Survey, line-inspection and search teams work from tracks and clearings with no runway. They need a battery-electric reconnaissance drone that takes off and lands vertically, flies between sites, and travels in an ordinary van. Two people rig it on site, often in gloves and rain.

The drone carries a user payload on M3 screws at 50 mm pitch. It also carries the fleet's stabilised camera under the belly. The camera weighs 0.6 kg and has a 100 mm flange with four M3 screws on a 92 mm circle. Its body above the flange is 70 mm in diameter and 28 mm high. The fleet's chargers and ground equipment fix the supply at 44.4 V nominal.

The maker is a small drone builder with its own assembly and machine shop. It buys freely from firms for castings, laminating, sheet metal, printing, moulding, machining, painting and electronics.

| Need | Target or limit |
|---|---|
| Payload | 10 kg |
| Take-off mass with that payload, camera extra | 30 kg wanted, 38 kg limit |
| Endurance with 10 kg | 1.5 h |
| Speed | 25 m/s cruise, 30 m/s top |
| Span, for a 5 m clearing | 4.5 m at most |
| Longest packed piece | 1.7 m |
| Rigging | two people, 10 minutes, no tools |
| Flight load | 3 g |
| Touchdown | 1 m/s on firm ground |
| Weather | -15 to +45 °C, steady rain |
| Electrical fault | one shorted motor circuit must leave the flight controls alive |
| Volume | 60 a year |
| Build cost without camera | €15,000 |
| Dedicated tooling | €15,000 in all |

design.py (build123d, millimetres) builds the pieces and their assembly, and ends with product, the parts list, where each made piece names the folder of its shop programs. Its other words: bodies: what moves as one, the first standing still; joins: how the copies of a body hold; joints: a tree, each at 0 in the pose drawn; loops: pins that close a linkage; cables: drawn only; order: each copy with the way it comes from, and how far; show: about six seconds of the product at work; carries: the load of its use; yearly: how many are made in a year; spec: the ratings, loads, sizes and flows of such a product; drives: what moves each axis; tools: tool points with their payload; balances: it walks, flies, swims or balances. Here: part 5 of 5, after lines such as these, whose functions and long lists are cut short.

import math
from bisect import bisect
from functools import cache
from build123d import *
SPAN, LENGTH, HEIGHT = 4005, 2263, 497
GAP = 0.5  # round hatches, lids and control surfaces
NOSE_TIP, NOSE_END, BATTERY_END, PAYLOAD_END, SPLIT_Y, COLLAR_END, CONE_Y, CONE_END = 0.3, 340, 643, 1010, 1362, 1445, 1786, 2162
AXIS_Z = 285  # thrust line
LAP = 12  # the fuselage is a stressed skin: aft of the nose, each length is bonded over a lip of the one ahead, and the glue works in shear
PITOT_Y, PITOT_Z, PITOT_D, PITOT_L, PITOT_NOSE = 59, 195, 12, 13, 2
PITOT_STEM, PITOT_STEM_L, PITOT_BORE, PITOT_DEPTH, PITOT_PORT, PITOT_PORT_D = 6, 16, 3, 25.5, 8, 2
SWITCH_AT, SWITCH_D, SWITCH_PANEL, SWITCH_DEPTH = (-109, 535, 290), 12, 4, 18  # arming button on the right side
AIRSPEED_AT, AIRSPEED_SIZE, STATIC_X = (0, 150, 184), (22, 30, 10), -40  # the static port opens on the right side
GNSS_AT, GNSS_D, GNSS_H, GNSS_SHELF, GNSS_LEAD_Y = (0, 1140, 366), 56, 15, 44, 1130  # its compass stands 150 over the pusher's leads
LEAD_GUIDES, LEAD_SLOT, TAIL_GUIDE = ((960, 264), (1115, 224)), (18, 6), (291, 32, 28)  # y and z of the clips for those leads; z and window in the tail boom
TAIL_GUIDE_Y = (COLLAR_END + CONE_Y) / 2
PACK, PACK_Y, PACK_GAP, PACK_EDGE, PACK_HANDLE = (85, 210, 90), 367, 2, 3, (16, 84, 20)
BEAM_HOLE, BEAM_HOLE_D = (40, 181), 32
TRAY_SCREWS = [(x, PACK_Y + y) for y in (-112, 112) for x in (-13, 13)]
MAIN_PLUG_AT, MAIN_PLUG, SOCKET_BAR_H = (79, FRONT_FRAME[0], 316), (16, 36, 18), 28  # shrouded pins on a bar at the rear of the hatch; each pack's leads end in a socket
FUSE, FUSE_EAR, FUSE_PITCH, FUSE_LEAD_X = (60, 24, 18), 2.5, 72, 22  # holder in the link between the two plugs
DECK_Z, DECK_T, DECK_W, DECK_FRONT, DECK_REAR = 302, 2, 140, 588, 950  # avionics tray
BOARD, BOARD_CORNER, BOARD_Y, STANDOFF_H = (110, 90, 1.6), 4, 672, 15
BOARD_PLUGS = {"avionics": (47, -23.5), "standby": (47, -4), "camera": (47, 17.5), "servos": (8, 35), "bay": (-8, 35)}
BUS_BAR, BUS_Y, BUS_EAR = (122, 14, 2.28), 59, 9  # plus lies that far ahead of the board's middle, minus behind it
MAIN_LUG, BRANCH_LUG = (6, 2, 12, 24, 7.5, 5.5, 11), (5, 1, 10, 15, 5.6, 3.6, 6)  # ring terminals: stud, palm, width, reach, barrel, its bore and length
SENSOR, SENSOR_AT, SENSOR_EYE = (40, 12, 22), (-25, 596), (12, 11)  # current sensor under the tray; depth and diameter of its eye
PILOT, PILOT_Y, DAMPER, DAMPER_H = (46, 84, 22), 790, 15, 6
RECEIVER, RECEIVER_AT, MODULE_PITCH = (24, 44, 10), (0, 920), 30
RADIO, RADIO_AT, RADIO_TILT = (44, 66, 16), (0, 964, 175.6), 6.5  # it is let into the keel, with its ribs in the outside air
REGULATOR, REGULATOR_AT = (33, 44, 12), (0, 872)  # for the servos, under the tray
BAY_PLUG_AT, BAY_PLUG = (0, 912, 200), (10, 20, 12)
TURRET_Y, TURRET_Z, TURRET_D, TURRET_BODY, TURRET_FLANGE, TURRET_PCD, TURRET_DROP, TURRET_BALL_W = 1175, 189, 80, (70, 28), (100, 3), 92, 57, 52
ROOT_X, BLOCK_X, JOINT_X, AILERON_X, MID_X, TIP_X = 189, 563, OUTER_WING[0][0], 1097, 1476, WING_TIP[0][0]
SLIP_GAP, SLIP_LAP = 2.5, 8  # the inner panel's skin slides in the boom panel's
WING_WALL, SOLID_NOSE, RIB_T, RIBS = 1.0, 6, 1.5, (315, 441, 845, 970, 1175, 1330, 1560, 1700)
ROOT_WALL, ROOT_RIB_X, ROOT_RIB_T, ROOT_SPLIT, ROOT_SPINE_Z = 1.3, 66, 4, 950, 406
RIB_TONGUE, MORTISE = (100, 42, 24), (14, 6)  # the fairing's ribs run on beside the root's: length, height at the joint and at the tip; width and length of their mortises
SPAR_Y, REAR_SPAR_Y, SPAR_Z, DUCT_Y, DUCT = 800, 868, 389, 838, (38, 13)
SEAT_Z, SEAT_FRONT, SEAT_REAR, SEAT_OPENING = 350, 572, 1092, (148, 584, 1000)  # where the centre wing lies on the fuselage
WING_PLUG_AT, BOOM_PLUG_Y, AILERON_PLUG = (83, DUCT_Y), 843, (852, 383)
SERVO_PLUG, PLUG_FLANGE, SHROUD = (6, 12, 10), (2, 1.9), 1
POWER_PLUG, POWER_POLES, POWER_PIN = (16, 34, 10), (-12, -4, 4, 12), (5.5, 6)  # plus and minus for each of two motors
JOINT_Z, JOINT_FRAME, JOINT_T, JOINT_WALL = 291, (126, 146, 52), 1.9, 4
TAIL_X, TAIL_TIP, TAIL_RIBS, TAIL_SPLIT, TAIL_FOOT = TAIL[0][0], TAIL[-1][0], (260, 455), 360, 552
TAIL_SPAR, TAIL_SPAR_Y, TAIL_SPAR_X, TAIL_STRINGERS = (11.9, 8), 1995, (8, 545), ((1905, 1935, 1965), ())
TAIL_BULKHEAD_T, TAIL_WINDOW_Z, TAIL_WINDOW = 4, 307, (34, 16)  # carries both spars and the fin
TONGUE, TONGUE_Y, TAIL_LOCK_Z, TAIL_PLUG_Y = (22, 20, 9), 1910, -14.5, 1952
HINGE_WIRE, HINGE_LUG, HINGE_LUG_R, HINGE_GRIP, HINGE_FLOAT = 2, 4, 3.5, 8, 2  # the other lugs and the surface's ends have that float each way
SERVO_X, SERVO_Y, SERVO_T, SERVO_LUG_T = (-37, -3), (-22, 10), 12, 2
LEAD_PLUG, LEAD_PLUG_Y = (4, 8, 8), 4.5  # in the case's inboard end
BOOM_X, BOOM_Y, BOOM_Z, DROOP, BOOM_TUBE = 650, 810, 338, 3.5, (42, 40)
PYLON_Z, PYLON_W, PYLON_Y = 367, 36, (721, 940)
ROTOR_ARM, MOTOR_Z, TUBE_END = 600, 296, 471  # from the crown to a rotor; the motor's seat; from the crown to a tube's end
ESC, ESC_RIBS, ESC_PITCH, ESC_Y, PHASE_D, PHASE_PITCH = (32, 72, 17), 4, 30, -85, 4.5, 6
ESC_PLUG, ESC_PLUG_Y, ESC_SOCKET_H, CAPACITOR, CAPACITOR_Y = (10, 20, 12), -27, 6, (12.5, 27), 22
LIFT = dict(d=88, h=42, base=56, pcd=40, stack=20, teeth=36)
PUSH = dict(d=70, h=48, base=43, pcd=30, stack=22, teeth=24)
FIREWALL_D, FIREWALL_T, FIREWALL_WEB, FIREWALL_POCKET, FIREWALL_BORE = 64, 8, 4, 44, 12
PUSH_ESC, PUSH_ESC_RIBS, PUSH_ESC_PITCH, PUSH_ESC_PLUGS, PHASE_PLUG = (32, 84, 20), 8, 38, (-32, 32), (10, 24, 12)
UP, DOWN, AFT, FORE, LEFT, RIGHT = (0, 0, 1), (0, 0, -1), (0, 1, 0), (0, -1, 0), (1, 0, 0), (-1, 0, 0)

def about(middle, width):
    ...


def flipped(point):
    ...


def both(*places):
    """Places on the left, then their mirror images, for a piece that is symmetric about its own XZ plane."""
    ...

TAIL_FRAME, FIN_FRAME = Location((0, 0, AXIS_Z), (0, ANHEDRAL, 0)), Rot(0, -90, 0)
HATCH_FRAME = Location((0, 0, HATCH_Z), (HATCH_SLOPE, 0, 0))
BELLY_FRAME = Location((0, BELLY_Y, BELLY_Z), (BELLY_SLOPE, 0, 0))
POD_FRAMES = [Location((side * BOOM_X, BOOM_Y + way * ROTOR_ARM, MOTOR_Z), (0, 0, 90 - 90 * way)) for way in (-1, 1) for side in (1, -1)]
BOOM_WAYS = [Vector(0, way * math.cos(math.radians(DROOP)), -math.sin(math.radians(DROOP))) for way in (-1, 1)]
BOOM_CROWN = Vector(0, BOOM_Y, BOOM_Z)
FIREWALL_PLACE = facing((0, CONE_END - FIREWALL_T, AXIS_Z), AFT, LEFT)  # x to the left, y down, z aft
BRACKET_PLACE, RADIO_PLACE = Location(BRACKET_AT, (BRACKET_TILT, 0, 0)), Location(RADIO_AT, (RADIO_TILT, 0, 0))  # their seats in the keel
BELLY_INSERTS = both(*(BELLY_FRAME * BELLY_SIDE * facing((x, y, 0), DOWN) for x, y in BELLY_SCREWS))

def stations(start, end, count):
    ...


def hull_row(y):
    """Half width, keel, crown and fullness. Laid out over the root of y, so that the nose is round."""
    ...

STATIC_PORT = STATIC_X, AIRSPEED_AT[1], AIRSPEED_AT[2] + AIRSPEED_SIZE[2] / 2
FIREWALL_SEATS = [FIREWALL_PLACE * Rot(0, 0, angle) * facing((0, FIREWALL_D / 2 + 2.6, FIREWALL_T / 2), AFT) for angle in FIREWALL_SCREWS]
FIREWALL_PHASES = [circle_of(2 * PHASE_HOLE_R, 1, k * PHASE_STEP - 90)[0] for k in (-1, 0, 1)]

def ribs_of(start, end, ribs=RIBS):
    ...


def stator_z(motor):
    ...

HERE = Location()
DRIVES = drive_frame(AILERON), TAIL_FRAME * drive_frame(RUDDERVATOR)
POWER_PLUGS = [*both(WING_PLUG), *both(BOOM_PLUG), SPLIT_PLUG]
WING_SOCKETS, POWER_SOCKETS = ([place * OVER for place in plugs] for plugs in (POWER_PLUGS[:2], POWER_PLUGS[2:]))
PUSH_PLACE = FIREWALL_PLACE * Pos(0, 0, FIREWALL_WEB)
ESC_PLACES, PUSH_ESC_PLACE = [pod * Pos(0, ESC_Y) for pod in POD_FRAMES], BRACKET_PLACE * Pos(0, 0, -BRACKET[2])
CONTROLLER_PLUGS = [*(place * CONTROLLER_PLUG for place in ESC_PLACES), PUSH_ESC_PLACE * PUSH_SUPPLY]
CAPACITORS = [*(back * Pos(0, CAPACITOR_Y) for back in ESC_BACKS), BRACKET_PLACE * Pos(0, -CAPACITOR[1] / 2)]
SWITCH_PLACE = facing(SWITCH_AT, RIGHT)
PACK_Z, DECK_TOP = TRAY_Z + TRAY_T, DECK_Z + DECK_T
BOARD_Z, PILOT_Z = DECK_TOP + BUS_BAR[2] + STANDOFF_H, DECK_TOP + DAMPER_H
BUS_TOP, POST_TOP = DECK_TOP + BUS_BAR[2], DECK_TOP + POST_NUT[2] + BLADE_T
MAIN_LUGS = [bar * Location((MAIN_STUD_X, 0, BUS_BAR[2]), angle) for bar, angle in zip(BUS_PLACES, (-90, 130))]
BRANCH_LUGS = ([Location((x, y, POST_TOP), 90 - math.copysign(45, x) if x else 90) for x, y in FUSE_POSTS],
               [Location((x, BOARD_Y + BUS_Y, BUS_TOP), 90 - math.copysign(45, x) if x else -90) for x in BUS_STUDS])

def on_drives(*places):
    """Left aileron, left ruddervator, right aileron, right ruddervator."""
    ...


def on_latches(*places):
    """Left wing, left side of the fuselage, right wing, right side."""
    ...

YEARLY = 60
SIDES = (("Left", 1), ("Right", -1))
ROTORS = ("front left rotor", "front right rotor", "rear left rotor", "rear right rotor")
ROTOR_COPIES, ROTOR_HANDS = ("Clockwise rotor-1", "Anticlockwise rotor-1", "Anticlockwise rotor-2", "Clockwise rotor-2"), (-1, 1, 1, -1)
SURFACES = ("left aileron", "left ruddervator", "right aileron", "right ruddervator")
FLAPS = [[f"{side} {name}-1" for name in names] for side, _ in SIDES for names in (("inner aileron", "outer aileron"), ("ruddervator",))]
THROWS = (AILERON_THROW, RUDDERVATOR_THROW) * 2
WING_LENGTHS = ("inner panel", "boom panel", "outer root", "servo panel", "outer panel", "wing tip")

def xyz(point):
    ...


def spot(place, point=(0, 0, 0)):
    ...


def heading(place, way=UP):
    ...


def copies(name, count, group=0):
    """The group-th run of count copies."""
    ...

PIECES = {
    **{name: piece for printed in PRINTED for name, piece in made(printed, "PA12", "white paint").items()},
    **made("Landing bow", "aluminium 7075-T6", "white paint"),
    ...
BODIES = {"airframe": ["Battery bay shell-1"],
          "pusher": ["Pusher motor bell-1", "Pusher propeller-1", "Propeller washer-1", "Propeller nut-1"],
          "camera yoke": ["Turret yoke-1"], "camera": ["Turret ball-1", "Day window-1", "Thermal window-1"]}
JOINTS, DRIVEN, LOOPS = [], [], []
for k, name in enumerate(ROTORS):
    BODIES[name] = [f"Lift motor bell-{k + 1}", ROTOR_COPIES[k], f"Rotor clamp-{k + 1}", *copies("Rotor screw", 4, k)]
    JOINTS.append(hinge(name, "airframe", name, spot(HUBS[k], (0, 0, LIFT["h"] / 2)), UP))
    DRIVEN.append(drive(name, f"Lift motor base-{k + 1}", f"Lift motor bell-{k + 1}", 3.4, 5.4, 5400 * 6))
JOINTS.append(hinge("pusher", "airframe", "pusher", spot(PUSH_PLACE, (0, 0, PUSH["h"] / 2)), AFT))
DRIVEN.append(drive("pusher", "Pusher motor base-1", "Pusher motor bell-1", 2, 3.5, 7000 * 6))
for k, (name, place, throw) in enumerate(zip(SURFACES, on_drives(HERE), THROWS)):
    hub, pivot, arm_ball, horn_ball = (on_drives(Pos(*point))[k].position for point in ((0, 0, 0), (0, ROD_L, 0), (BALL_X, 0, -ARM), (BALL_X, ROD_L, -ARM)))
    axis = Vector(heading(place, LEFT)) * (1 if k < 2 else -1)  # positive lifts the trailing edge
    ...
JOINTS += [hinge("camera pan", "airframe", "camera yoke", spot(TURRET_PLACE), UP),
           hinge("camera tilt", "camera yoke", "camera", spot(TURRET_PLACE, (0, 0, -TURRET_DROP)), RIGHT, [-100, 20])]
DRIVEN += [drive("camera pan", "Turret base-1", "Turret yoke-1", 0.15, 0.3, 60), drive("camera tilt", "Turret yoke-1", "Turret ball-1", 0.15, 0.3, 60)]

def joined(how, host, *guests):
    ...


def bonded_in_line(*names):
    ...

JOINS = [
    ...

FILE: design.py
    *([f"Control horn-{k + 1}", flaps[0], "glue"] for k, flaps in enumerate(FLAPS)),
    # These stick on acrylic tape, and are peeled off to change them
    *joined("glue", "Nose shell-1", "Airspeed sensor-1"), *joined("glue", "Camera bay shell-1", "Satellite receiver-1"),
    *([f"Capacitor bank-{k + 1}", plate, "glue"] for k, plate in enumerate([*copies("Motor plate", 4), "Controller bracket-1"])),
    *joined("glue", "Avionics tray-1", *copies("Damper", 4)), *joined("glue", "Autopilot-1", *copies("Damper", 4)),
    # The straps are drawn tight through a loop and close by hook and pile
    *(join for held in ("Battery tray-1", *copies("Battery pack", 2)) for join in joined("tie", held, *copies("Battery strap", 2))),
    # Sprung contacts and a latch hold each of these plugs, and a hand pulls it
    *([plug, socket, "press"] for plugs, sockets, count in (("Main socket", "Main plug", 2), ("Wing socket", "Power plug", 2),
                                                              ("Controller plug", "Speed controller", 4), ("Servo lead plug", "Servo case", 4))
      for plug, socket in zip(copies(plugs, count), copies(sockets, count))),
    *joined("press", "Pusher controller-1", "Controller plug-5", "Phase plug-1"),
    *joined("press", "Firewall-1", *copies("Lead grommet", 3)),
    *(join for k in range(2) for join in joined("press", f"Bus bar-{k + 1}", f"Main stud-{k + 1}", *copies("Bus stud", 5, k))),
    # Every insert is knurled and melted into its boss with a hot tip
    *joined("press", "Battery bay shell-1", *copies("Leg insert", 4)),
    *joined("press", "Payload bay shell-1", *copies("Payload insert", 6), *copies("Radio insert", 4)),
    *joined("press", "Tail cone-1", *copies("Bracket insert", 4)),
    *joined("press", "Camera bay shell-1", *copies("Turret insert", 4), *copies("Wing insert", 2, 1)),
    *joined("press", "Wing root-1", *copies("Wing insert", 2)),
    *(join for k in range(4) for join in joined("press", f"{('Front', 'Rear')[k // 2]} pod-{k % 2 + 1}", *copies("Pod insert", 6, k))),
    *(join for k, (side, _) in enumerate(SIDES) for join in (*joined("press", f"Boom saddle-{k + 1}", *copies("Saddle insert", 2, k)), *joined("press", f"{side} tail root-1", f"Tail insert-{k + 1}"))),
]

for k, (side, _) in enumerate(SIDES):
    n = k + 1
    inner, boom, root, servo, outer, tip, tail, foot = (f"{side} {name}-1" for name in (*WING_LENGTHS, "tail root", "tail foot"))
    JOINS += [
        *bonded_in_line("Wing root-1", inner), *bonded_in_line(root, servo, outer, tip), *bonded_in_line(*FLAPS[2 * k]),
        *joined("glue", boom, "Main sleeve-1", "Torque tube-1"), *joined("glue", root, f"Joiner-{n}", f"Rear spar-{n}"), *joined("glue", f"Joiner-{n}", f"Outer spar-{n}"),
        *(join for pair, host in enumerate((servo, FLAPS[2 * k][0], tail, FLAPS[2 * k + 1][0])) for join in joined("glue", host, *copies("Hinge bush", 2, 4 * k + pair))),
        *joined("glue", boom, f"Front boom sleeve-{n}", f"Rear boom sleeve-{n}", f"Servo socket-{2 * k + 1}", f"Wing latch plate-{n}"),
        *joined("glue", root, f"Servo plug-{2 * k + 1}", f"Wing catch backing-{n}"),
        *joined("glue", tail, foot, f"Tail joiner-{n}", f"Servo plug-{2 * n}"), *joined("glue", f"Tail joiner-{n}", f"Tail spar-{n}"), *joined("glue", "Tail cone-1", f"Servo socket-{2 * n}"),
        *joined("press", foot, f"Wear pad-{2 * n}"), *joined("press", "Landing bow-1", f"Wear pad-{2 * k + 1}"),
        *bonded_in_line(f"Front pod-{n}", f"Front boom tube-{n}", f"Boom saddle-{n}", f"Rear boom tube-{n}", f"Rear pod-{n}"),
        *joined("glue", f"Boom saddle-{n}", *copies("Saddle dowel", 2, k)),
    ]


# ---- Order of assembly
def put(what, way=None, travel=40, **more):
    return {"put": [what] if isinstance(what, str) else list(what), **({"from": xyz(way), "travel": travel} if way else {}), **more}


def by_path(what, *moves):
    return put(what, path=[xyz(move) for move in moves])


def group(name, *steps):
    return {"group": name, "steps": list(steps)}


def drive_steps(k):
    """Servo, cover and pushrod of one control surface."""
    place = on_drives(HERE)[k]
    below, out = heading(place, DOWN), heading(place, LEFT)
    ends, balls, nuts = (copies(name, 2, k) for name in ("Rod end", "Rod end ball", "Jam nut"))
    return [group(f"{SURFACES[k]} servo", put([f"Servo case-{k + 1}", f"Servo output-{k + 1}"]), put(f"Servo lead plug-{k + 1}", -Vector(out))),
            put(f"@{SURFACES[k]} servo", below), put(copies("Servo screw", 2, k), below),
            put(f"Servo cover-{k + 1}", below), put(copies("Cover screw", 2, k), below),
            group(f"{SURFACES[k]} pushrod", put(f"Pushrod-{k + 1}"), put(nuts[0], FORE), put(nuts[1], AFT), put([ends[0], balls[0]], FORE), put([ends[1], balls[1]], AFT)),
            put(f"@{SURFACES[k]} pushrod", below), put(copies("Ball screw", 2, k), out, 20), put(copies("Ball nut", 2, k), -Vector(out), 20)]


def bush_steps(k, pair):
    """The two bushes of the lugs (0), or of the surface itself (1): each goes in along the hinge line."""
    out = Vector(heading(on_drives(HERE)[k], LEFT))
    return [by_path(bush, out * (HINGE_LUG - pair * GAP), Vector(FORE if pair else AFT) * 60) for bush in copies("Hinge bush", 2, 2 * k + pair)]


def latch_steps(k):
    place, n = on_latches(HERE)[k], k + 1
    out, unhook = Vector(heading(place)), Vector(heading(place, LEFT)) * 2.5  # it is fitted open and then shut over its catch
    return [by_path([f"Latch base-{n}", f"Latch lever-{n}", f"Latch trunnion-{n}", f"Latch bail-{n}"], unhook, out * 40), put(copies("Latch screw", 2, k), out)]


def catch_steps(k):
    out = heading(on_latches(HERE)[k])
    return [put(f"Catch plate-{k + 1}", out), put(copies("Catch screw", 2, k), out)]


def lift_motor(k):
    return [f"Lift motor base-{k + 1}", f"Lift motor stator-{k + 1}", f"Lift motor bell-{k + 1}", *copies("Lift motor bearing", 2, k)]


def controller_steps(k, name, place):
    back = Vector(heading(place))
    return [put(name, -back), put([*copies("Controller screw", 2, k), f"Capacitor bank-{k + 1}", f"Controller plug-{k + 1}"], back)]


def connector_steps(half, k):
    """Its leads are drawn out of the pocket, soldered, and pushed back ahead of it."""
    out = heading((POWER_PLUGS if half == "plug" else POWER_SOCKETS)[k], DOWN)
    return [put(f"Power {half}-{k + 1}", out), put(copies(f"{half.capitalize()} screw", 2, k), out)]


def hand_screw_step(screw_name, where, n):
    return put([f"{screw_name}-{n}", f"{where} screw ring-{n}", f"{where} screw spring-{n}"], UP, 60)


def lift_steps(k):
    return [group(f"{ROTORS[k]} drive", put(f"Motor plate-{k + 1}"), put(lift_motor(k), DOWN), put(copies("Motor screw", 4, k), UP),
                  *controller_steps(k, f"Speed controller-{k + 1}", ESC_PLACES[k])),
            put(copies("Pod insert", 6, k), DOWN), put(f"@{ROTORS[k]} drive", DOWN, 60), put(copies("Plate screw", 6, k), DOWN, 60)]


def rotor_steps(k):
    return [put(ROTOR_COPIES[k], DOWN), put(f"Rotor clamp-{k + 1}", DOWN), put(copies("Rotor screw", 4, k), DOWN)]


def boom_steps(k):
    n, name = k + 1, f"{SIDES[k][0]} boom"
    return [group(name, put(f"Boom saddle-{n}"), put(copies("Saddle insert", 2, k) + copies("Saddle dowel", 2, k), UP),
                  put(f"Front boom tube-{n}", BOOM_WAYS[0], 100), put(f"Rear boom tube-{n}", BOOM_WAYS[1], 140),
                  put(f"Front pod-{n}", BOOM_WAYS[0], 100), put(f"Rear pod-{n}", BOOM_WAYS[1], 100), *connector_steps("plug", k + 2), *lift_steps(k), *lift_steps(k + 2)),
            put(f"@{name}", DOWN, 60), *(hand_screw_step(f"{end} boom screw", end, n) for end in ("Front", "Rear"))]


def outer_wing_steps(k):
    (side, x), n = SIDES[k], k + 1
    out, inward = (x, 0, 0), (-x, 0, 0)
    return [group(f"{side} outer wing", put(f"{side} outer root-1"), put(f"Joiner-{n}", inward, 400), put(f"Outer spar-{n}", out, 120), put(f"Rear spar-{n}", out, 500),
                  put(f"Servo plug-{2 * k + 1}", inward), put(f"{side} servo panel-1", out, 800), put(f"{side} outer panel-1", out, 420), *bush_steps(2 * k, 0),
                  group(f"{side} aileron", put(FLAPS[2 * k][0]), put(FLAPS[2 * k][1], out), put(f"Control horn-{2 * k + 1}", DOWN), *bush_steps(2 * k, 1)),
                  put(f"@{side} aileron", AFT, 80), put(f"{side} wing tip-1", out), put(f"Aileron hinge wire-{n}", out, 920), put(f"Hinge screw-{2 * k + 1}", DOWN),
                  *drive_steps(2 * k), put(f"Wing catch backing-{n}", inward), *catch_steps(2 * k)),
            put(f"Wing latch plate-{n}", out, 70), put(f"@{side} outer wing", out, 270), *latch_steps(2 * k)]


def tail_steps(k):
    side, n, place = SIDES[k][0], k + 1, both(TAIL_FRAME)[k]
    out, inward, below = (heading(place, way) for way in (LEFT, RIGHT, DOWN))
    return [group(f"{side} tail", put(f"{side} tail root-1"), put(f"Tail insert-{n}", below), put(f"Tail joiner-{n}", inward, 240), put(f"Tail spar-{n}", inward, 560),
                  put(f"Servo plug-{2 * n}", inward), put(f"{side} tail foot-1", out, 200), put(f"Wear pad-{2 * n}", DOWN), *bush_steps(2 * k + 1, 0),
                  group(f"{side} ruddervator", put(FLAPS[2 * k + 1]), put(f"Control horn-{2 * n}", below), *bush_steps(2 * k + 1, 1)),
                  put(f"@{side} ruddervator", AFT, 80), put(f"Tail hinge wire-{n}", out, 460), put(f"Hinge screw-{2 * n}", heading(place)), *drive_steps(2 * k + 1)),
            put(f"Servo socket-{2 * n}", out), put(f"@{side} tail", out, 120), put(f"Tail hand screw-{n}", below)]


def in_turn(steps, numbers):
    return [step for k in numbers for step in steps(k)]


def on_belly(name):
    return [put(copies(name, 3, k), heading(BELLY_INSERTS[3 * k])) for k in range(2)]


SILL_UP, BELLY_DOWN, RADIO_DOWN, BRACKET_DOWN = heading(HATCH_FRAME), *(heading(place, DOWN) for place in (BELLY_FRAME, RADIO_PLACE, BRACKET_PLACE))
FAIRING_WAY = Vector(0, LAP, hull_row(ROOT_SPLIT)[2] - hull_row(ROOT_SPLIT - LAP)[2]).normalized()
ORDER = [
    put("Battery bay shell-1"), put(copies("Leg insert", 4), DOWN), put(copies("Main plug", 2), FORE, 200),
    put(["Arming switch body-1", "Arming switch button-1"], RIGHT), by_path("Arming switch nut-1", (30, 0, 0), (0, -120, 0), (0, 0, 140)),
    put("Nose shell-1", FORE), put(copies("Sill magnet", 4), SILL_UP), put("Pitot head-1", DOWN), put("Airspeed sensor-1", UP, 150),
    put("Payload bay shell-1", AFT), *on_belly("Payload insert"), put(copies("Radio insert", 4), RADIO_DOWN), put(copies("Seat dowel", 2), UP),
    put(copies("Wing socket", 2), UP), by_path("Payload socket-1", (0, -80, 0), Vector(BELLY_DOWN) * 80),
    group("camera bay", put("Camera bay shell-1"), by_path("Satellite receiver-1", (0, 52, 0), (0, 0, -60), (0, -17, 0), (0, 0, -160)),
          put(copies("Turret insert", 4), DOWN), put(copies("Wing insert", 2, 1), UP, 60)),
    put("@camera bay", AFT), put(copies("Hull catch backing", 2), AFT), put("Joint frame-1", AFT), *connector_steps("socket", 2), *in_turn(catch_steps, (1, 3)),
    put("Landing bow-1", DOWN), put(copies("Leg screw", 4), DOWN), put(["Wear pad-1", "Wear pad-3"], DOWN),
    put("Battery tray-1", UP, 220), put(copies("Tray screw", 4), UP, 220),
    by_path("Main fuse-1", (0, -30, 0), (0, 0, 150)), by_path(copies("Fuse screw", 2), (0, -30, 0), (0, 0, 150)),
    group("avionics", put("Avionics tray-1"),
          *(step for k in range(2) for step in (group(f"bus bar {k + 1}", put(f"Bus bar-{k + 1}"), put([f"Main stud-{k + 1}", *copies("Bus stud", 5, k)], DOWN)), put(f"@bus bar {k + 1}", UP))),
          put(copies("Standoff", 4) + copies("Damper", 4) + ["Command receiver-1"], UP),
          put([*copies("Standoff screw", 4), *copies("Module screw", 2), *copies("Fuse post", 5), "Servo regulator-1", "Current sensor-1"], DOWN),
          put(["Autopilot-1", *copies("Module screw", 2, 1), *copies("Sensor screw", 2), *copies("Post nut", 5)], UP), put(copies("Branch fuse", 5), UP), put(copies("Fuse nut", 5), UP)),
    put("@avionics", UP, 130), put(copies("Tray screw", 10)[4:], UP, 130),
    put(copies("Main lug", 2) + copies("Branch lug", 10), UP, 130), put(copies("Main nut", 2) + copies("Lug nut", 10), UP, 130),
    put("Power board-1", UP, 130), put(copies("Board screw", 4), UP, 130), put("Data radio-1", RADIO_DOWN), put(copies("Radio screw", 4), RADIO_DOWN),
    put("Payload plate-1", BELLY_DOWN), *on_belly("Payload screw"),
    put(["Turret base-1", "Turret yoke-1", "Turret ball-1", "Day window-1", "Thermal window-1"], DOWN), put(copies("Turret screw", 4), DOWN, 110),
    group("rear fuselage", put("Joint collar-1"), put(copies("Hull latch plate", 2), FORE, 70), put("Joint frame-2", FORE),
          put(copies("Joint pin", 3), FORE), put("Tail boom-1", AFT), put("Tail cone-1", AFT), put(copies("Bracket insert", 4), BRACKET_DOWN), *connector_steps("plug", 4),
          group("pusher drive", put("Firewall-1"), put(copies("Lead grommet", 3), AFT),
                put(["Pusher motor base-1", "Pusher motor stator-1", "Pusher motor encoder-1", "Pusher motor bell-1", *copies("Pusher motor bearing", 2)], AFT),
                put(copies("Pusher screw", 4), FORE)),
          put("@pusher drive", AFT), *(put(f"Firewall screw-{k + 1}", heading(place)) for k, place in enumerate(FIREWALL_SEATS)),
          group("pusher controller", put("Controller bracket-1"), *controller_steps(4, "Pusher controller-1", BRACKET_PLACE), put("Phase plug-1", -Vector(BRACKET_DOWN))),
          put("@pusher controller", BRACKET_DOWN), put(copies("Bracket screw", 4), BRACKET_DOWN)),
    put("@rear fuselage", AFT), *in_turn(latch_steps, (1, 3)), *in_turn(tail_steps, (0, 1)),
    group("centre wing", put("Wing root-1"), put("Wing root fairing-1", FAIRING_WAY, RIB_TONGUE[0] + 10), put(copies("Wing insert", 2), FORE), put(copies("Wing screw sleeve", 2), DOWN),
          put(["Main sleeve-1", "Torque tube-1"], LEFT, 920),
          *(step for k, (side, x) in enumerate(SIDES) for step in (
              put(f"{side} inner panel-1", (x, 0, 0), 540), put(f"{side} boom panel-1", (x, 0, 0), 160), put([f"{end} boom sleeve-{k + 1}" for end in ("Front", "Rear")], DOWN, 50),
              *connector_steps("plug", k), *connector_steps("socket", k), put(f"Servo socket-{2 * k + 1}", (x, 0, 0))))),
    put("@centre wing", UP, 90), by_path(copies("Front hand screw", 2), (0, -120, 0), (0, 0, 60)), *(hand_screw_step("Rear hand screw", "Wing", n) for n in (1, 2)),
    *in_turn(boom_steps, (0, 1)), *in_turn(outer_wing_steps, (0, 1)), *in_turn(rotor_steps, range(4)),
    put("Pusher propeller-1", AFT), put("Propeller washer-1", AFT), put("Propeller nut-1", AFT),
    put(copies("Battery pack", 2), UP, 220), put(copies("Battery strap", 2), in_place="threaded"), by_path(copies("Main socket", 2), (0, -30, 0), (0, 0, 150)),
    group("hatch", put("Hatch front-1"), put("Hatch rear-1", AFT), put(copies("Hatch magnet", 4), -Vector(SILL_UP))), put("@hatch", UP, 200),
]


# ---- Cables. Each stop is a point and the way that the cable runs there
def cable(d, finish, *stops):
    return {"d": d, "finish": finish, "through": [["airframe", xyz(point), xyz(Vector(way).normalized())] for point, way in stops]}


def framed(place, *stops):
    return [(spot(place, point), heading(place, way)) for point, way in stops]


def on_both_sides(d, finish, *stops):
    return [cable(d, finish, *stops), cable(d, finish, *((flipped(point), flipped(way)) for point, way in stops))]


def bend(x, y, z, radius, start, end):
    """Round a circle that lies across x, between two angles from aft toward up."""
    sense = math.copysign(1, end - start)
    return [((x, y + radius * math.cos(a), z + radius * math.sin(a)), (0, -sense * math.sin(a), sense * math.cos(a)))
            for a in map(math.radians, stations(start, end, 1 + abs(end - start) // 45))]


def servo_lead(*stops):
    """Minus, plus and pulse in one ribbon, on both sides."""
    aside = lambda way: Vector(RIGHT if Vector(way).Z == 1 else UP) * CORE
    return [core for k, colour in ((-1, "brown"), (0, "red"), (1, "orange"))
            for core in on_both_sides(CORE, f"{colour} plastic", *((Vector(point) + aside(way) * k, way) for point, way in stops))]


def header_at(name, aside=0):
    x, y = BOARD_PLUGS[name]
    return (x + aside, BOARD_Y + y, BOARD_Z + BOARD[2]), UP


def lug_end(place, size=BRANCH_LUG, way=LEFT):
    return framed(place, ((size[3], 0, size[4] / 2), way))[0]


POLES, LEAD_BLACK, CORE, AWG = ("red rubber", "black rubber"), "black plastic", 1.4, {6: 7.5, 10: 5, 12: 4, 18: 2}  # over the silicone
PACK_REAR, PACK_TOP = PACK_Y + PACK[1] / 2, PACK_Z + PACK[2]
PILOT_ENDS, PILOT_LEADS, OVER_BOARD, UNDER_DECK = about(PILOT_Y, PILOT[1]), PILOT_Z + PILOT[2] / 2, SEAT_Z - 10, DECK_Z - SENSOR_EYE[0]
PLUG_H, SERVO_PLUG_H = POWER_PLUG[2], SERVO_PLUG[2]
(INNER_POLE, OUTER_POLE), (MAIN_FRONT, MAIN_REAR), MAIN_Z = about(MAIN_PLUG_AT[0], MAIN_PLUG[1] / 2), about(MAIN_PLUG_AT[1], 2 * MAIN_PLUG[2]), MAIN_PLUG_AT[2]
LINK_R = (INNER_POLE - FUSE_LEAD_X) / 2
WING_WAVE, TAIL_WAVE = 42, (38, 80)  # service loops, which leave the wing's leads 90 to spare and the pusher's 200: depth; height and pitch
SEAT_LOOP_Y, SEAT_LOOP_Z, SEAT_LOOP_R = (788, 876), (275, 304), 12  # loops under a wing socket: where the feeders and the signal lead bend down; heights of the bends
FEEDER_LANES = (86, 76, 91, 81)  # the feeders hang side by side between the tray and the skin


def controller_end(k, x):
    return framed(ESC_PLACES[k], ((x, ESC_PLUG_Y - ESC_PLUG[0] / 2, ESC_SOCKET_H + ESC_PLUG[2] / 2), AFT))[0]


def boom_lead(k, x, y, turn):
    """From the plug in the left saddle, y along it, through the front (0) or rear (1) tube to the controller; its waves let the drive come out of the pod."""
    way, crown = BOOM_WAYS[k], BOOM_CROWN + Vector(BOOM_X + x, 0, 0)
    waves = [(crown + way * along + Vector(0, 0, 12 * (-1) ** n), way) for n, along in enumerate(stations(150, TUBE_END - 50, 8))]
    return [((BOOM_X, BOOM_PLUG_Y + y, PYLON_Z - PLUG_H), DOWN), (crown + way * ((BOOM_PLUG_Y - BOOM_Y + y) * (1 if k else -1) + turn), way),
            *waves, (crown + way * TUBE_END, way), controller_end(2 * k, x if k else -x)]


def seat_loop(lane, start, x, y):
    """Down beside the tray and up into the left wing's socket at x, y. With 100 to spare, the socket follows the wing in flight, and comes up with it to be unlatched."""
    (low, high), drop = SEAT_LOOP_Z, start + SEAT_LOOP_R
    turn = (180, 360) if y > drop else (0, -180)
    return [*bend(lane, start, high, SEAT_LOOP_R, 90, 0), *bend(lane, (drop + y) / 2, low, abs(y - drop) / 2, *turn), ((x, y, SEAT_Z - PLUG_H), UP)]


def feeder(n):
    """From a fuse or the minus bar to the n-th contact of the left wing's socket."""
    (x, y), pole, lane = WING_PLUG_AT, n % 2, FEEDER_LANES[n]
    beside_board = [] if pole else [((x - 20 + 3 * n, BOARD_Y + 14 - 3 * n, POST_TOP + 4), (1, 1, 0.1)), ((lane, BOARD_Y + BUS_Y + 10, SEAT_LOOP_Z[1] + SEAT_LOOP_R), AFT)]
    return [lug_end(BRANCH_LUGS[pole][3 + n // 2]), *beside_board, *seat_loop(lane, SEAT_LOOP_Y[0], x, y + POWER_POLES[n])]


def wing_lead(x, pole, y, z):
    """From the plug in the wing's root along the duct, y and z from its middle. Between the ribs it lies in waves, so that either connector comes out of its pocket."""
    ribs = ribs_of(ROOT_X, BLOCK_X + SLIP_LAP)
    waves = [((at, DUCT_Y + y + aft, SPAR_Z + z), LEFT) for a, b in zip(ribs, ribs[1:]) for at, aft in ((a, 0), ((a + b) / 2, WING_WAVE))]
    return [((WING_PLUG_AT[0] + x, DUCT_Y + pole, SEAT_Z + PLUG_H), UP), ((WING_PLUG_AT[0] + 30, DUCT_Y + pole, SPAR_Z + z), LEFT), *waves, ((ribs[-1], DUCT_Y + y, SPAR_Z + z), LEFT)]


def boom_socket_end(x, pole, radius):
    y, z = BOOM_PLUG_Y + pole, PYLON_Z + PLUG_H
    return [((BOOM_X + x - radius, y, z + radius), LEFT), ((BOOM_X + x, y, z), DOWN)]


def pusher_lead(x):
    """From the split to the pusher's controller, in waves that let it down out of its hatch."""
    waves = [((x, TAIL_GUIDE_Y + (n - 2.5) * TAIL_WAVE[1], TAIL_GUIDE[0] + TAIL_WAVE[0] * (-1) ** n), AFT) for n in range(6)]
    return [((x, SPLIT_Y + PLUG_H, JOINT_Z), AFT), *waves, *(((x, y, TAIL_WINDOW_Z), AFT) for y in about(TAIL_SPAR_Y, 20)),
            *framed(CONTROLLER_PLUGS[4], ((0, -x / 2, ESC_PLUG[2]), DOWN))]


def phase_loop(x, radius):
    """Up from the phase plug and forward, then back under the fin: long enough to be plugged in outside the hatch."""
    y, z = PUSH_ESC_PLUGS[1], ESC_SOCKET_H + PHASE_PLUG[2]
    return framed(PUSH_ESC_PLACE, *bend(x, y - radius, z, radius, 0, 90), *bend(x, y - 2 * radius, z + 2 * radius, radius, 270, 90))


def on_radio(x, y, way=DOWN):
    return framed(RADIO_PLACE, ((x, y, RADIO[2]), way))[0]


def slack(frame, start, end):
    """Waves in a servo's lead, so that the servo comes out of its bay to be unplugged."""
    return framed(frame, *(((x, 16 * (-1) ** n, 0), LEFT) for n, x in enumerate(stations(start + 15, end - 15, 4))), ((end + 10, 0, 0), LEFT))


def servo_end(drive):
    return framed(drive, ((SERVO_X[0] - LEAD_PLUG[2], LEAD_PLUG_Y, 0), LEFT))


# Each pack has its own socket. The left pack's minus is linked to the right one's plus through the main fuse
CABLES = [*(cable(AWG[6], POLES[(side > 0) != (x == OUTER_POLE)], ((side * (x - 12), PACK_Y + 30, PACK_TOP), (0, 1, 1)), ((side * x, MAIN_FRONT, MAIN_Z), AFT))
            for _, side in SIDES for x in (INNER_POLE, OUTER_POLE)),
          *on_both_sides(AWG[6], POLES[0], ((INNER_POLE, MAIN_REAR, MAIN_Z), AFT), ((INNER_POLE - LINK_R, MAIN_REAR + LINK_R, MAIN_Z), RIGHT),
                         ((FUSE_LEAD_X, MAIN_REAR, MAIN_Z), FORE), ((FUSE_LEAD_X, MAIN_PLUG_AT[1], MAIN_Z), FORE)),
          cable(AWG[6], POLES[0], ((OUTER_POLE, MAIN_REAR, MAIN_Z), AFT), lug_end(MAIN_LUGS[0], MAIN_LUG, RIGHT)),
          cable(AWG[6], POLES[1], ((-OUTER_POLE, MAIN_REAR, MAIN_Z), AFT), *(((SENSOR_AT[0], y, UNDER_DECK), AFT) for y in about(SENSOR_AT[1], SENSOR[1])),
                ((SENSOR_AT[0] + 2, BOARD_Y - 14, UNDER_DECK), AFT), lug_end(MAIN_LUGS[1], MAIN_LUG, RIGHT))]
for n, pole_y in enumerate(POWER_POLES):  # the first two contacts feed the front rotor, the others the rear one
    finish, lead = POLES[n % 2], boom_lead(n // 2, 6 if n % 2 else -6, pole_y, 22)
    CABLES += [*on_both_sides(AWG[12], finish, *feeder(n)), *on_both_sides(AWG[12], finish, *lead),
               *on_both_sides(AWG[12], finish, *wing_lead(0, pole_y, 4.5 * n - 14, 2.2 * (-1) ** n), *boom_socket_end(0, pole_y, 3 * AWG[12]))]
for pole, finish in enumerate(POLES):
    s, start = 2 * pole - 1, lug_end(BRANCH_LUGS[pole][2])
    dive = bend(0, start[0][1], start[0][2] - 16, 16, 135, 270) if pole else [((8, BOARD_Y + BUS_Y - 26, UNDER_DECK - 8), (0, 1, -0.3))]  # through the tray's window
    CABLES += [
        cable(AWG[10], finish, start, *dive, *(((-s * 5, y, z), (0, 1, -0.06)) for y, z in LEAD_GUIDES),
              ((-s * 5, TURRET_Y + 55, LEAD_GUIDES[-1][1] + 4), (0, 1, 0.15)), ((-s * POWER_POLES[-1], SPLIT_Y - PLUG_H, JOINT_Z), AFT)),
        cable(AWG[10], finish, *pusher_lead(-s * POWER_POLES[-1])),
        cable(AWG[18], finish, header_at("servos", 2 * s), ((24 + 2 * s, PILOT_ENDS[0] - 12, OVER_BOARD - 6), (0.6, 1, 0)), ((36 + 2 * s, PILOT_Y - 8, DECK_Z), (0, 1, -1.5)),
              ((28 + 2 * s, PILOT_Y + 24, DECK_Z - 10), (-0.6, 1, 0)), ((4 * s, REGULATOR_AT[1] - REGULATOR[1] / 2, DECK_Z - 6), AFT)),
        cable(AWG[18], finish, ((-REGULATOR[0] / 2, REGULATOR_AT[1] - 4 + 2 * s, DECK_Z - 6), RIGHT), ((-41 - 2 * s, PILOT_Y + 56, DECK_Z + 3), (0, -1, 0.6)),
              ((-PILOT[0] / 2, PILOT_Y + 34 - 2 * s, PILOT_Z + 3), LEFT)),
        *(cable(AWG[18], finish, *framed(bank, ((6 * s, 0, 4), FORE)), *framed(plug, ((ESC_PLUG[0] / 2, -6 * s, -1.5), RIGHT))) for bank, plug in zip(CAPACITORS, CONTROLLER_PLUGS)),
    ]
for k, (hole_x, hole_y) in zip((-1, 0, 1), FIREWALL_PHASES):  # a lift motor's leads leave the side of its base, between plate and bell
    x = k * PHASE_PITCH
    CABLES += [cable(PHASE_D, LEAD_BLACK, *framed(pod, ((x, ESC_Y + ESC[1] / 2, -0.6 * PHASE_D), AFT), ((x, -LIFT["base"] / 2, -0.6 * PHASE_D), AFT))) for pod in POD_FRAMES]
    CABLES.append(cable(PHASE_D, LEAD_BLACK, *phase_loop(k * PHASE_PLUG[1] / 3, 15),
                        *framed(FIREWALL_PLACE, *(((hole_x, hole_y, z), UP) for z in (0, FIREWALL_WEB + stator_z(PUSH) - PUSH["stack"] / 2)))))

# Supply rails:
# - 44.4 V (50.4 full), 140 A in hover, 205 A in transition, and 385 A for 10 s with all five motors at their peak: two 6S packs in series through their sockets and the 300 A fuse;
#   6 AWG to the two bus bars, minus through the current sensor. Braking is electrical. Nothing but the main fuse can open this rail in flight
# - Five branches, each behind a 70 A fuse on the plus bar, which a shorted controller or lead opens long before the main one: a 12 AWG pair through the wing and boom connectors (90 A)
#   to each lift motor's controller (35 A in hover, 80 A for 10 s), and a 10 AWG pair through the split's connector to the pusher's (65 A). Each controller has its plug and capacitors,
#   and three 12 AWG phase leads to its motor; the pusher's encoder has its lead in the same plug as these
# - The bus bars feed the power board, where each of the rails below has a fuse of its own, and each voltage a plug of its own kind
# - 7.4 V, 15 A from the servo regulator (5 A fuse) to the autopilot's servo rail, and on to four servos of 2.5 A at stall, whose position sensors are inside them
# - 5 V, 3 A twice (main and standby, a 1 A fuse each) to the autopilot, which feeds the satellite and command receivers and the airspeed and current sensors, and reads the battery's volts
# - 12 V, 3 A (2 A fuse) to the data radio and the camera turret, whose motors and encoders are driven inside it
# - 44.4 V, 3 A (5 A fuse) to the payload's socket, which has its data lead from the radio
# - Stop: the arming switch, read by the autopilot, blocks all five controllers and the servos; pulling either pack's socket, just inside the hatch, cuts every rail
# Each grey or black signal lead has several cores under one sheath, supply and return among them; the clear ones are the airspeed sensor's hoses
BAY_REAR, SIGNAL_POLE = BAY_PLUG_AT[1] + BAY_PLUG[2], POWER_PLUG[1] / 2 - 1.5
CABLES += [
    *on_both_sides(4, "grey plastic", ((PILOT[0] / 2, PILOT_Y + 20, PILOT_LEADS), LEFT), ((WING_PLUG_AT[0] - 26, DUCT_Y, PILOT_LEADS), (0.6, 1, 0)),
                   *seat_loop(min(FEEDER_LANES), SEAT_LOOP_Y[1], WING_PLUG_AT[0] - 5, DUCT_Y + POWER_POLES[-1])),
    *on_both_sides(2.5, "grey plastic", *wing_lead(-5, 8, 5, 2.2), *boom_socket_end(-5, SIGNAL_POLE, 9)),
    *on_both_sides(2.5, "grey plastic", *boom_lead(0, 0, -SIGNAL_POLE, 19)), *on_both_sides(2.5, "grey plastic", *boom_lead(1, 0, SIGNAL_POLE, 19)),
    *servo_lead(*wing_lead(-5, SIGNAL_POLE, 10, 0), ((BOOM_X - 16, BOOM_PLUG_Y + 18.5, SPAR_Z - 2), LEFT), ((BOOM_X + 16, *AILERON_PLUG), LEFT), ((JOINT_X - SERVO_PLUG_H, *AILERON_PLUG), LEFT)),
    *servo_lead(((JOINT_X + SERVO_PLUG_H, *AILERON_PLUG), LEFT), ((RIBS[2] - 20, DUCT_Y + 8, SPAR_Z), LEFT),
                *slack(Pos(0, DUCT_Y, SPAR_Z), RIBS[2] + 10, RIBS[3] - 10), ((RIBS[4], DUCT_Y + 6, SPAR_Z), LEFT), *servo_end(DRIVES[0])),
    cable(4, "grey plastic", ((0, PILOT_ENDS[1], PILOT_LEADS), AFT), ((-8, DECK_REAR, PILOT_LEADS), AFT), ((0, SPLIT_Y - 160, JOINT_Z + 10), AFT), ((0, SPLIT_Y - PLUG_H, JOINT_Z + 3), AFT)),
    cable(2.5, "grey plastic", *pusher_lead(0)),

    cable(2, "grey plastic", *phase_loop(PHASE_PLUG[1] / 6, 9), (spot(PUSH_PLACE), AFT)),
    *servo_lead(((5, SPLIT_Y + PLUG_H, JOINT_Z - 4), AFT), ((5, TAIL_GUIDE_Y, TAIL_GUIDE[0] - 6), AFT), ((5, TAIL_PLUG_Y - 50, AXIS_Z - 4), AFT),
                *framed(TAIL_FRAME, ((50, TAIL_PLUG_Y, 0), LEFT), ((TAIL_X - SERVO_PLUG_H, TAIL_PLUG_Y, 0), LEFT))),
    *servo_lead(*framed(TAIL_FRAME, ((TAIL_X + SERVO_PLUG_H, TAIL_PLUG_Y, 0), LEFT), ((TAIL_X + 26, TAIL_PLUG_Y - 24, 0), LEFT), ((TAIL_X + 42, TAIL_PLUG_Y, 0), AFT)), *servo_end(DRIVES[1])),
    *(cable(3, LEAD_BLACK, header_at(name), ((x + 22, BOARD_Y + BOARD_PLUGS[name][1] + 24, SEAT_Z - 6), (-0.5, 1, 0)), ((x, BOARD_Y + 45, SEAT_Z - 6), AFT), ((x, PILOT_ENDS[0], PILOT_LEADS), AFT))
      for name, x in (("avionics", -1), ("standby", 4))),
    cable(3, LEAD_BLACK, header_at("camera"), ((47, BOARD_Y + 50, OVER_BOARD), AFT), ((47, PILOT_Y + 50, OVER_BOARD - 4), AFT), ((47, RECEIVER_AT[1] - 20, DECK_Z), (0, 1, -1.5)),
          on_radio(16, -26)),
    cable(4, LEAD_BLACK, header_at("bay"), ((-30, PILOT_ENDS[0] - 8, OVER_BOARD), (-0.6, 1, 0)), ((-50, PILOT_Y, DECK_Z), (0, 1, -1.5)),
          ((-30, BAY_REAR + 10, BAY_PLUG_AT[2] + 40), (0.4, 1, -1)), ((-5, BAY_REAR, BAY_PLUG_AT[2]), FORE)),
    cable(3, LEAD_BLACK, on_radio(5, 0, UP), ((5, RADIO_AT[1] - 16, BAY_PLUG_AT[2] + 6), FORE), ((5, BAY_REAR, BAY_PLUG_AT[2]), FORE)),
    cable(2.5, LEAD_BLACK, ((SENSOR_AT[0] - 15, SENSOR_AT[1] + SENSOR[1] / 2, UNDER_DECK), AFT), ((-50, BOARD_Y + 60, UNDER_DECK), AFT), ((-50, PILOT_Y - 24, DECK_Z), UP),
          ((-PILOT[0] / 2, PILOT_Y - 24, PILOT_LEADS), LEFT)),
    cable(3, LEAD_BLACK, ((14, PILOT_ENDS[1], PILOT_LEADS), AFT), ((36, RECEIVER_AT[1] - 30, DECK_Z), (0, 1, -1.5)), on_radio(10, -26)),
    cable(3, LEAD_BLACK, ((-14, PILOT_ENDS[1], PILOT_LEADS), AFT), ((RECEIVER_AT[0], RECEIVER_AT[1] - RECEIVER[1] / 2, DECK_TOP + 5), AFT)),
    cable(4, LEAD_BLACK, on_radio(16, 26, UP), ((18, PAYLOAD_END + 40, TURRET_Z + 55), AFT), ((18, TURRET_Y - 28, TURRET_Z + 55), AFT), ((18, TURRET_Y, TURRET_Z + TURRET_BODY[1]), DOWN)),
    cable(3, LEAD_BLACK, ((-7, PILOT_ENDS[1], PILOT_LEADS + 6), AFT), ((-14, PAYLOAD_END + 60, PILOT_LEADS + 8), AFT), ((0, GNSS_LEAD_Y, GNSS_AT[2]), UP)),
    cable(3, LEAD_BLACK, (spot(SWITCH_PLACE, (0, 0, -SWITCH_DEPTH)), LEFT), ((-76, SWITCH_AT[1] + 25, SWITCH_AT[2] + 4), (0, 1, 0.5)), ((-62, DECK_FRONT + 25, OVER_BOARD - 4), (0.5, 1, 0.3)),
          ((-24, BOARD_Y + 20, SEAT_Z - 4), AFT), ((-17, BOARD_Y + 46, SEAT_Z - 4), AFT), ((-14, PILOT_ENDS[0], PILOT_LEADS), AFT)),
    cable(3, LEAD_BLACK, ((0, AIRSPEED_AT[1] + AIRSPEED_SIZE[1] / 2, AIRSPEED_AT[2] + AIRSPEED_SIZE[2] / 2), AFT),
          *(((-BEAM_HOLE[0], y, BEAM_HOLE[1]), AFT) for y in (TRAY_SCREWS[0][1] - 10, PACK_REAR + 30)), ((0, DECK_FRONT - 25, DECK_Z - 20), UP),
          ((-6, DECK_FRONT + 25, OVER_BOARD), AFT), ((-6, BOARD_Y + 45, SEAT_Z - 6), AFT), ((-6, PILOT_ENDS[0], PILOT_LEADS), AFT)),
    cable(5, "clear silicone", ((0, PITOT_Y, PITOT_Z + PITOT_STEM_L), UP), ((0, PITOT_Y + 20, PITOT_Z + PITOT_STEM_L + 20), AFT),
          ((0, AIRSPEED_AT[1] - AIRSPEED_SIZE[1] / 2, AIRSPEED_AT[2] + AIRSPEED_SIZE[2] / 2), AFT)),
    cable(5, "clear silicone", ((-AIRSPEED_SIZE[0] / 2, *STATIC_PORT[1:]), RIGHT), (STATIC_PORT, RIGHT)),
]


def turning(lift, pusher):
    return {**{name: hand * lift for name, hand in zip(ROTORS, ROTOR_HANDS)}, "pusher": pusher}


def steering(roll, pitch):
    return {f"{name} servo": share * throw for name, share, throw in zip(SURFACES, (roll, pitch, -roll, pitch), THROWS)}


product = {
    "name": "VTOL fixed-wing reconnaissance drone",
    "yearly": YEARLY,
    "pieces": PIECES,
    "bodies": BODIES,
    "joins": JOINS,
    "joints": JOINTS,
    "loops": LOOPS,
    "drives": DRIVEN,
    "tools": [{"on": "Payload plate-1", "at": spot(BELLY_FRAME), "payload_kg": 10}],
    "carries": [{"on": ["Payload plate-1"], "newtons": 98}],
    "balances": True,
    "cables": CABLES,
    "order": ORDER,
    "show": [
        {"move": steering(1, 1), "seconds": 0.6},
        {"move": steering(-1, -1), "seconds": 0.8},
        {"move": {**steering(0, 0), **turning(1440, 0)}, "seconds": 1.4, "steady": True},
        {"move": {**turning(2880, 1440), **steering(0, 0.5), "camera tilt": -45}, "seconds": 1.4, "steady": True},
        {"move": {**turning(2880, 2880), **steering(0.7, 0), "camera pan": 90, "camera tilt": -90}, "seconds": 1.4, "steady": True},
        {"move": {**turning(2880, 4320), **steering(0, 0), "camera pan": 0, "camera tilt": 0}, "seconds": 1.4, "steady": True},
    ],
    "spec": {"size": [SPAN, None, HEIGHT], "grams": 20600, "volts": 44.4,
             "loads": [*({"on": plate, "newtons": 150, "way": UP} for plate in copies("Motor plate", 4)), {"on": "Firewall-1", "newtons": 100, "way": FORE}]},  # full thrust
}
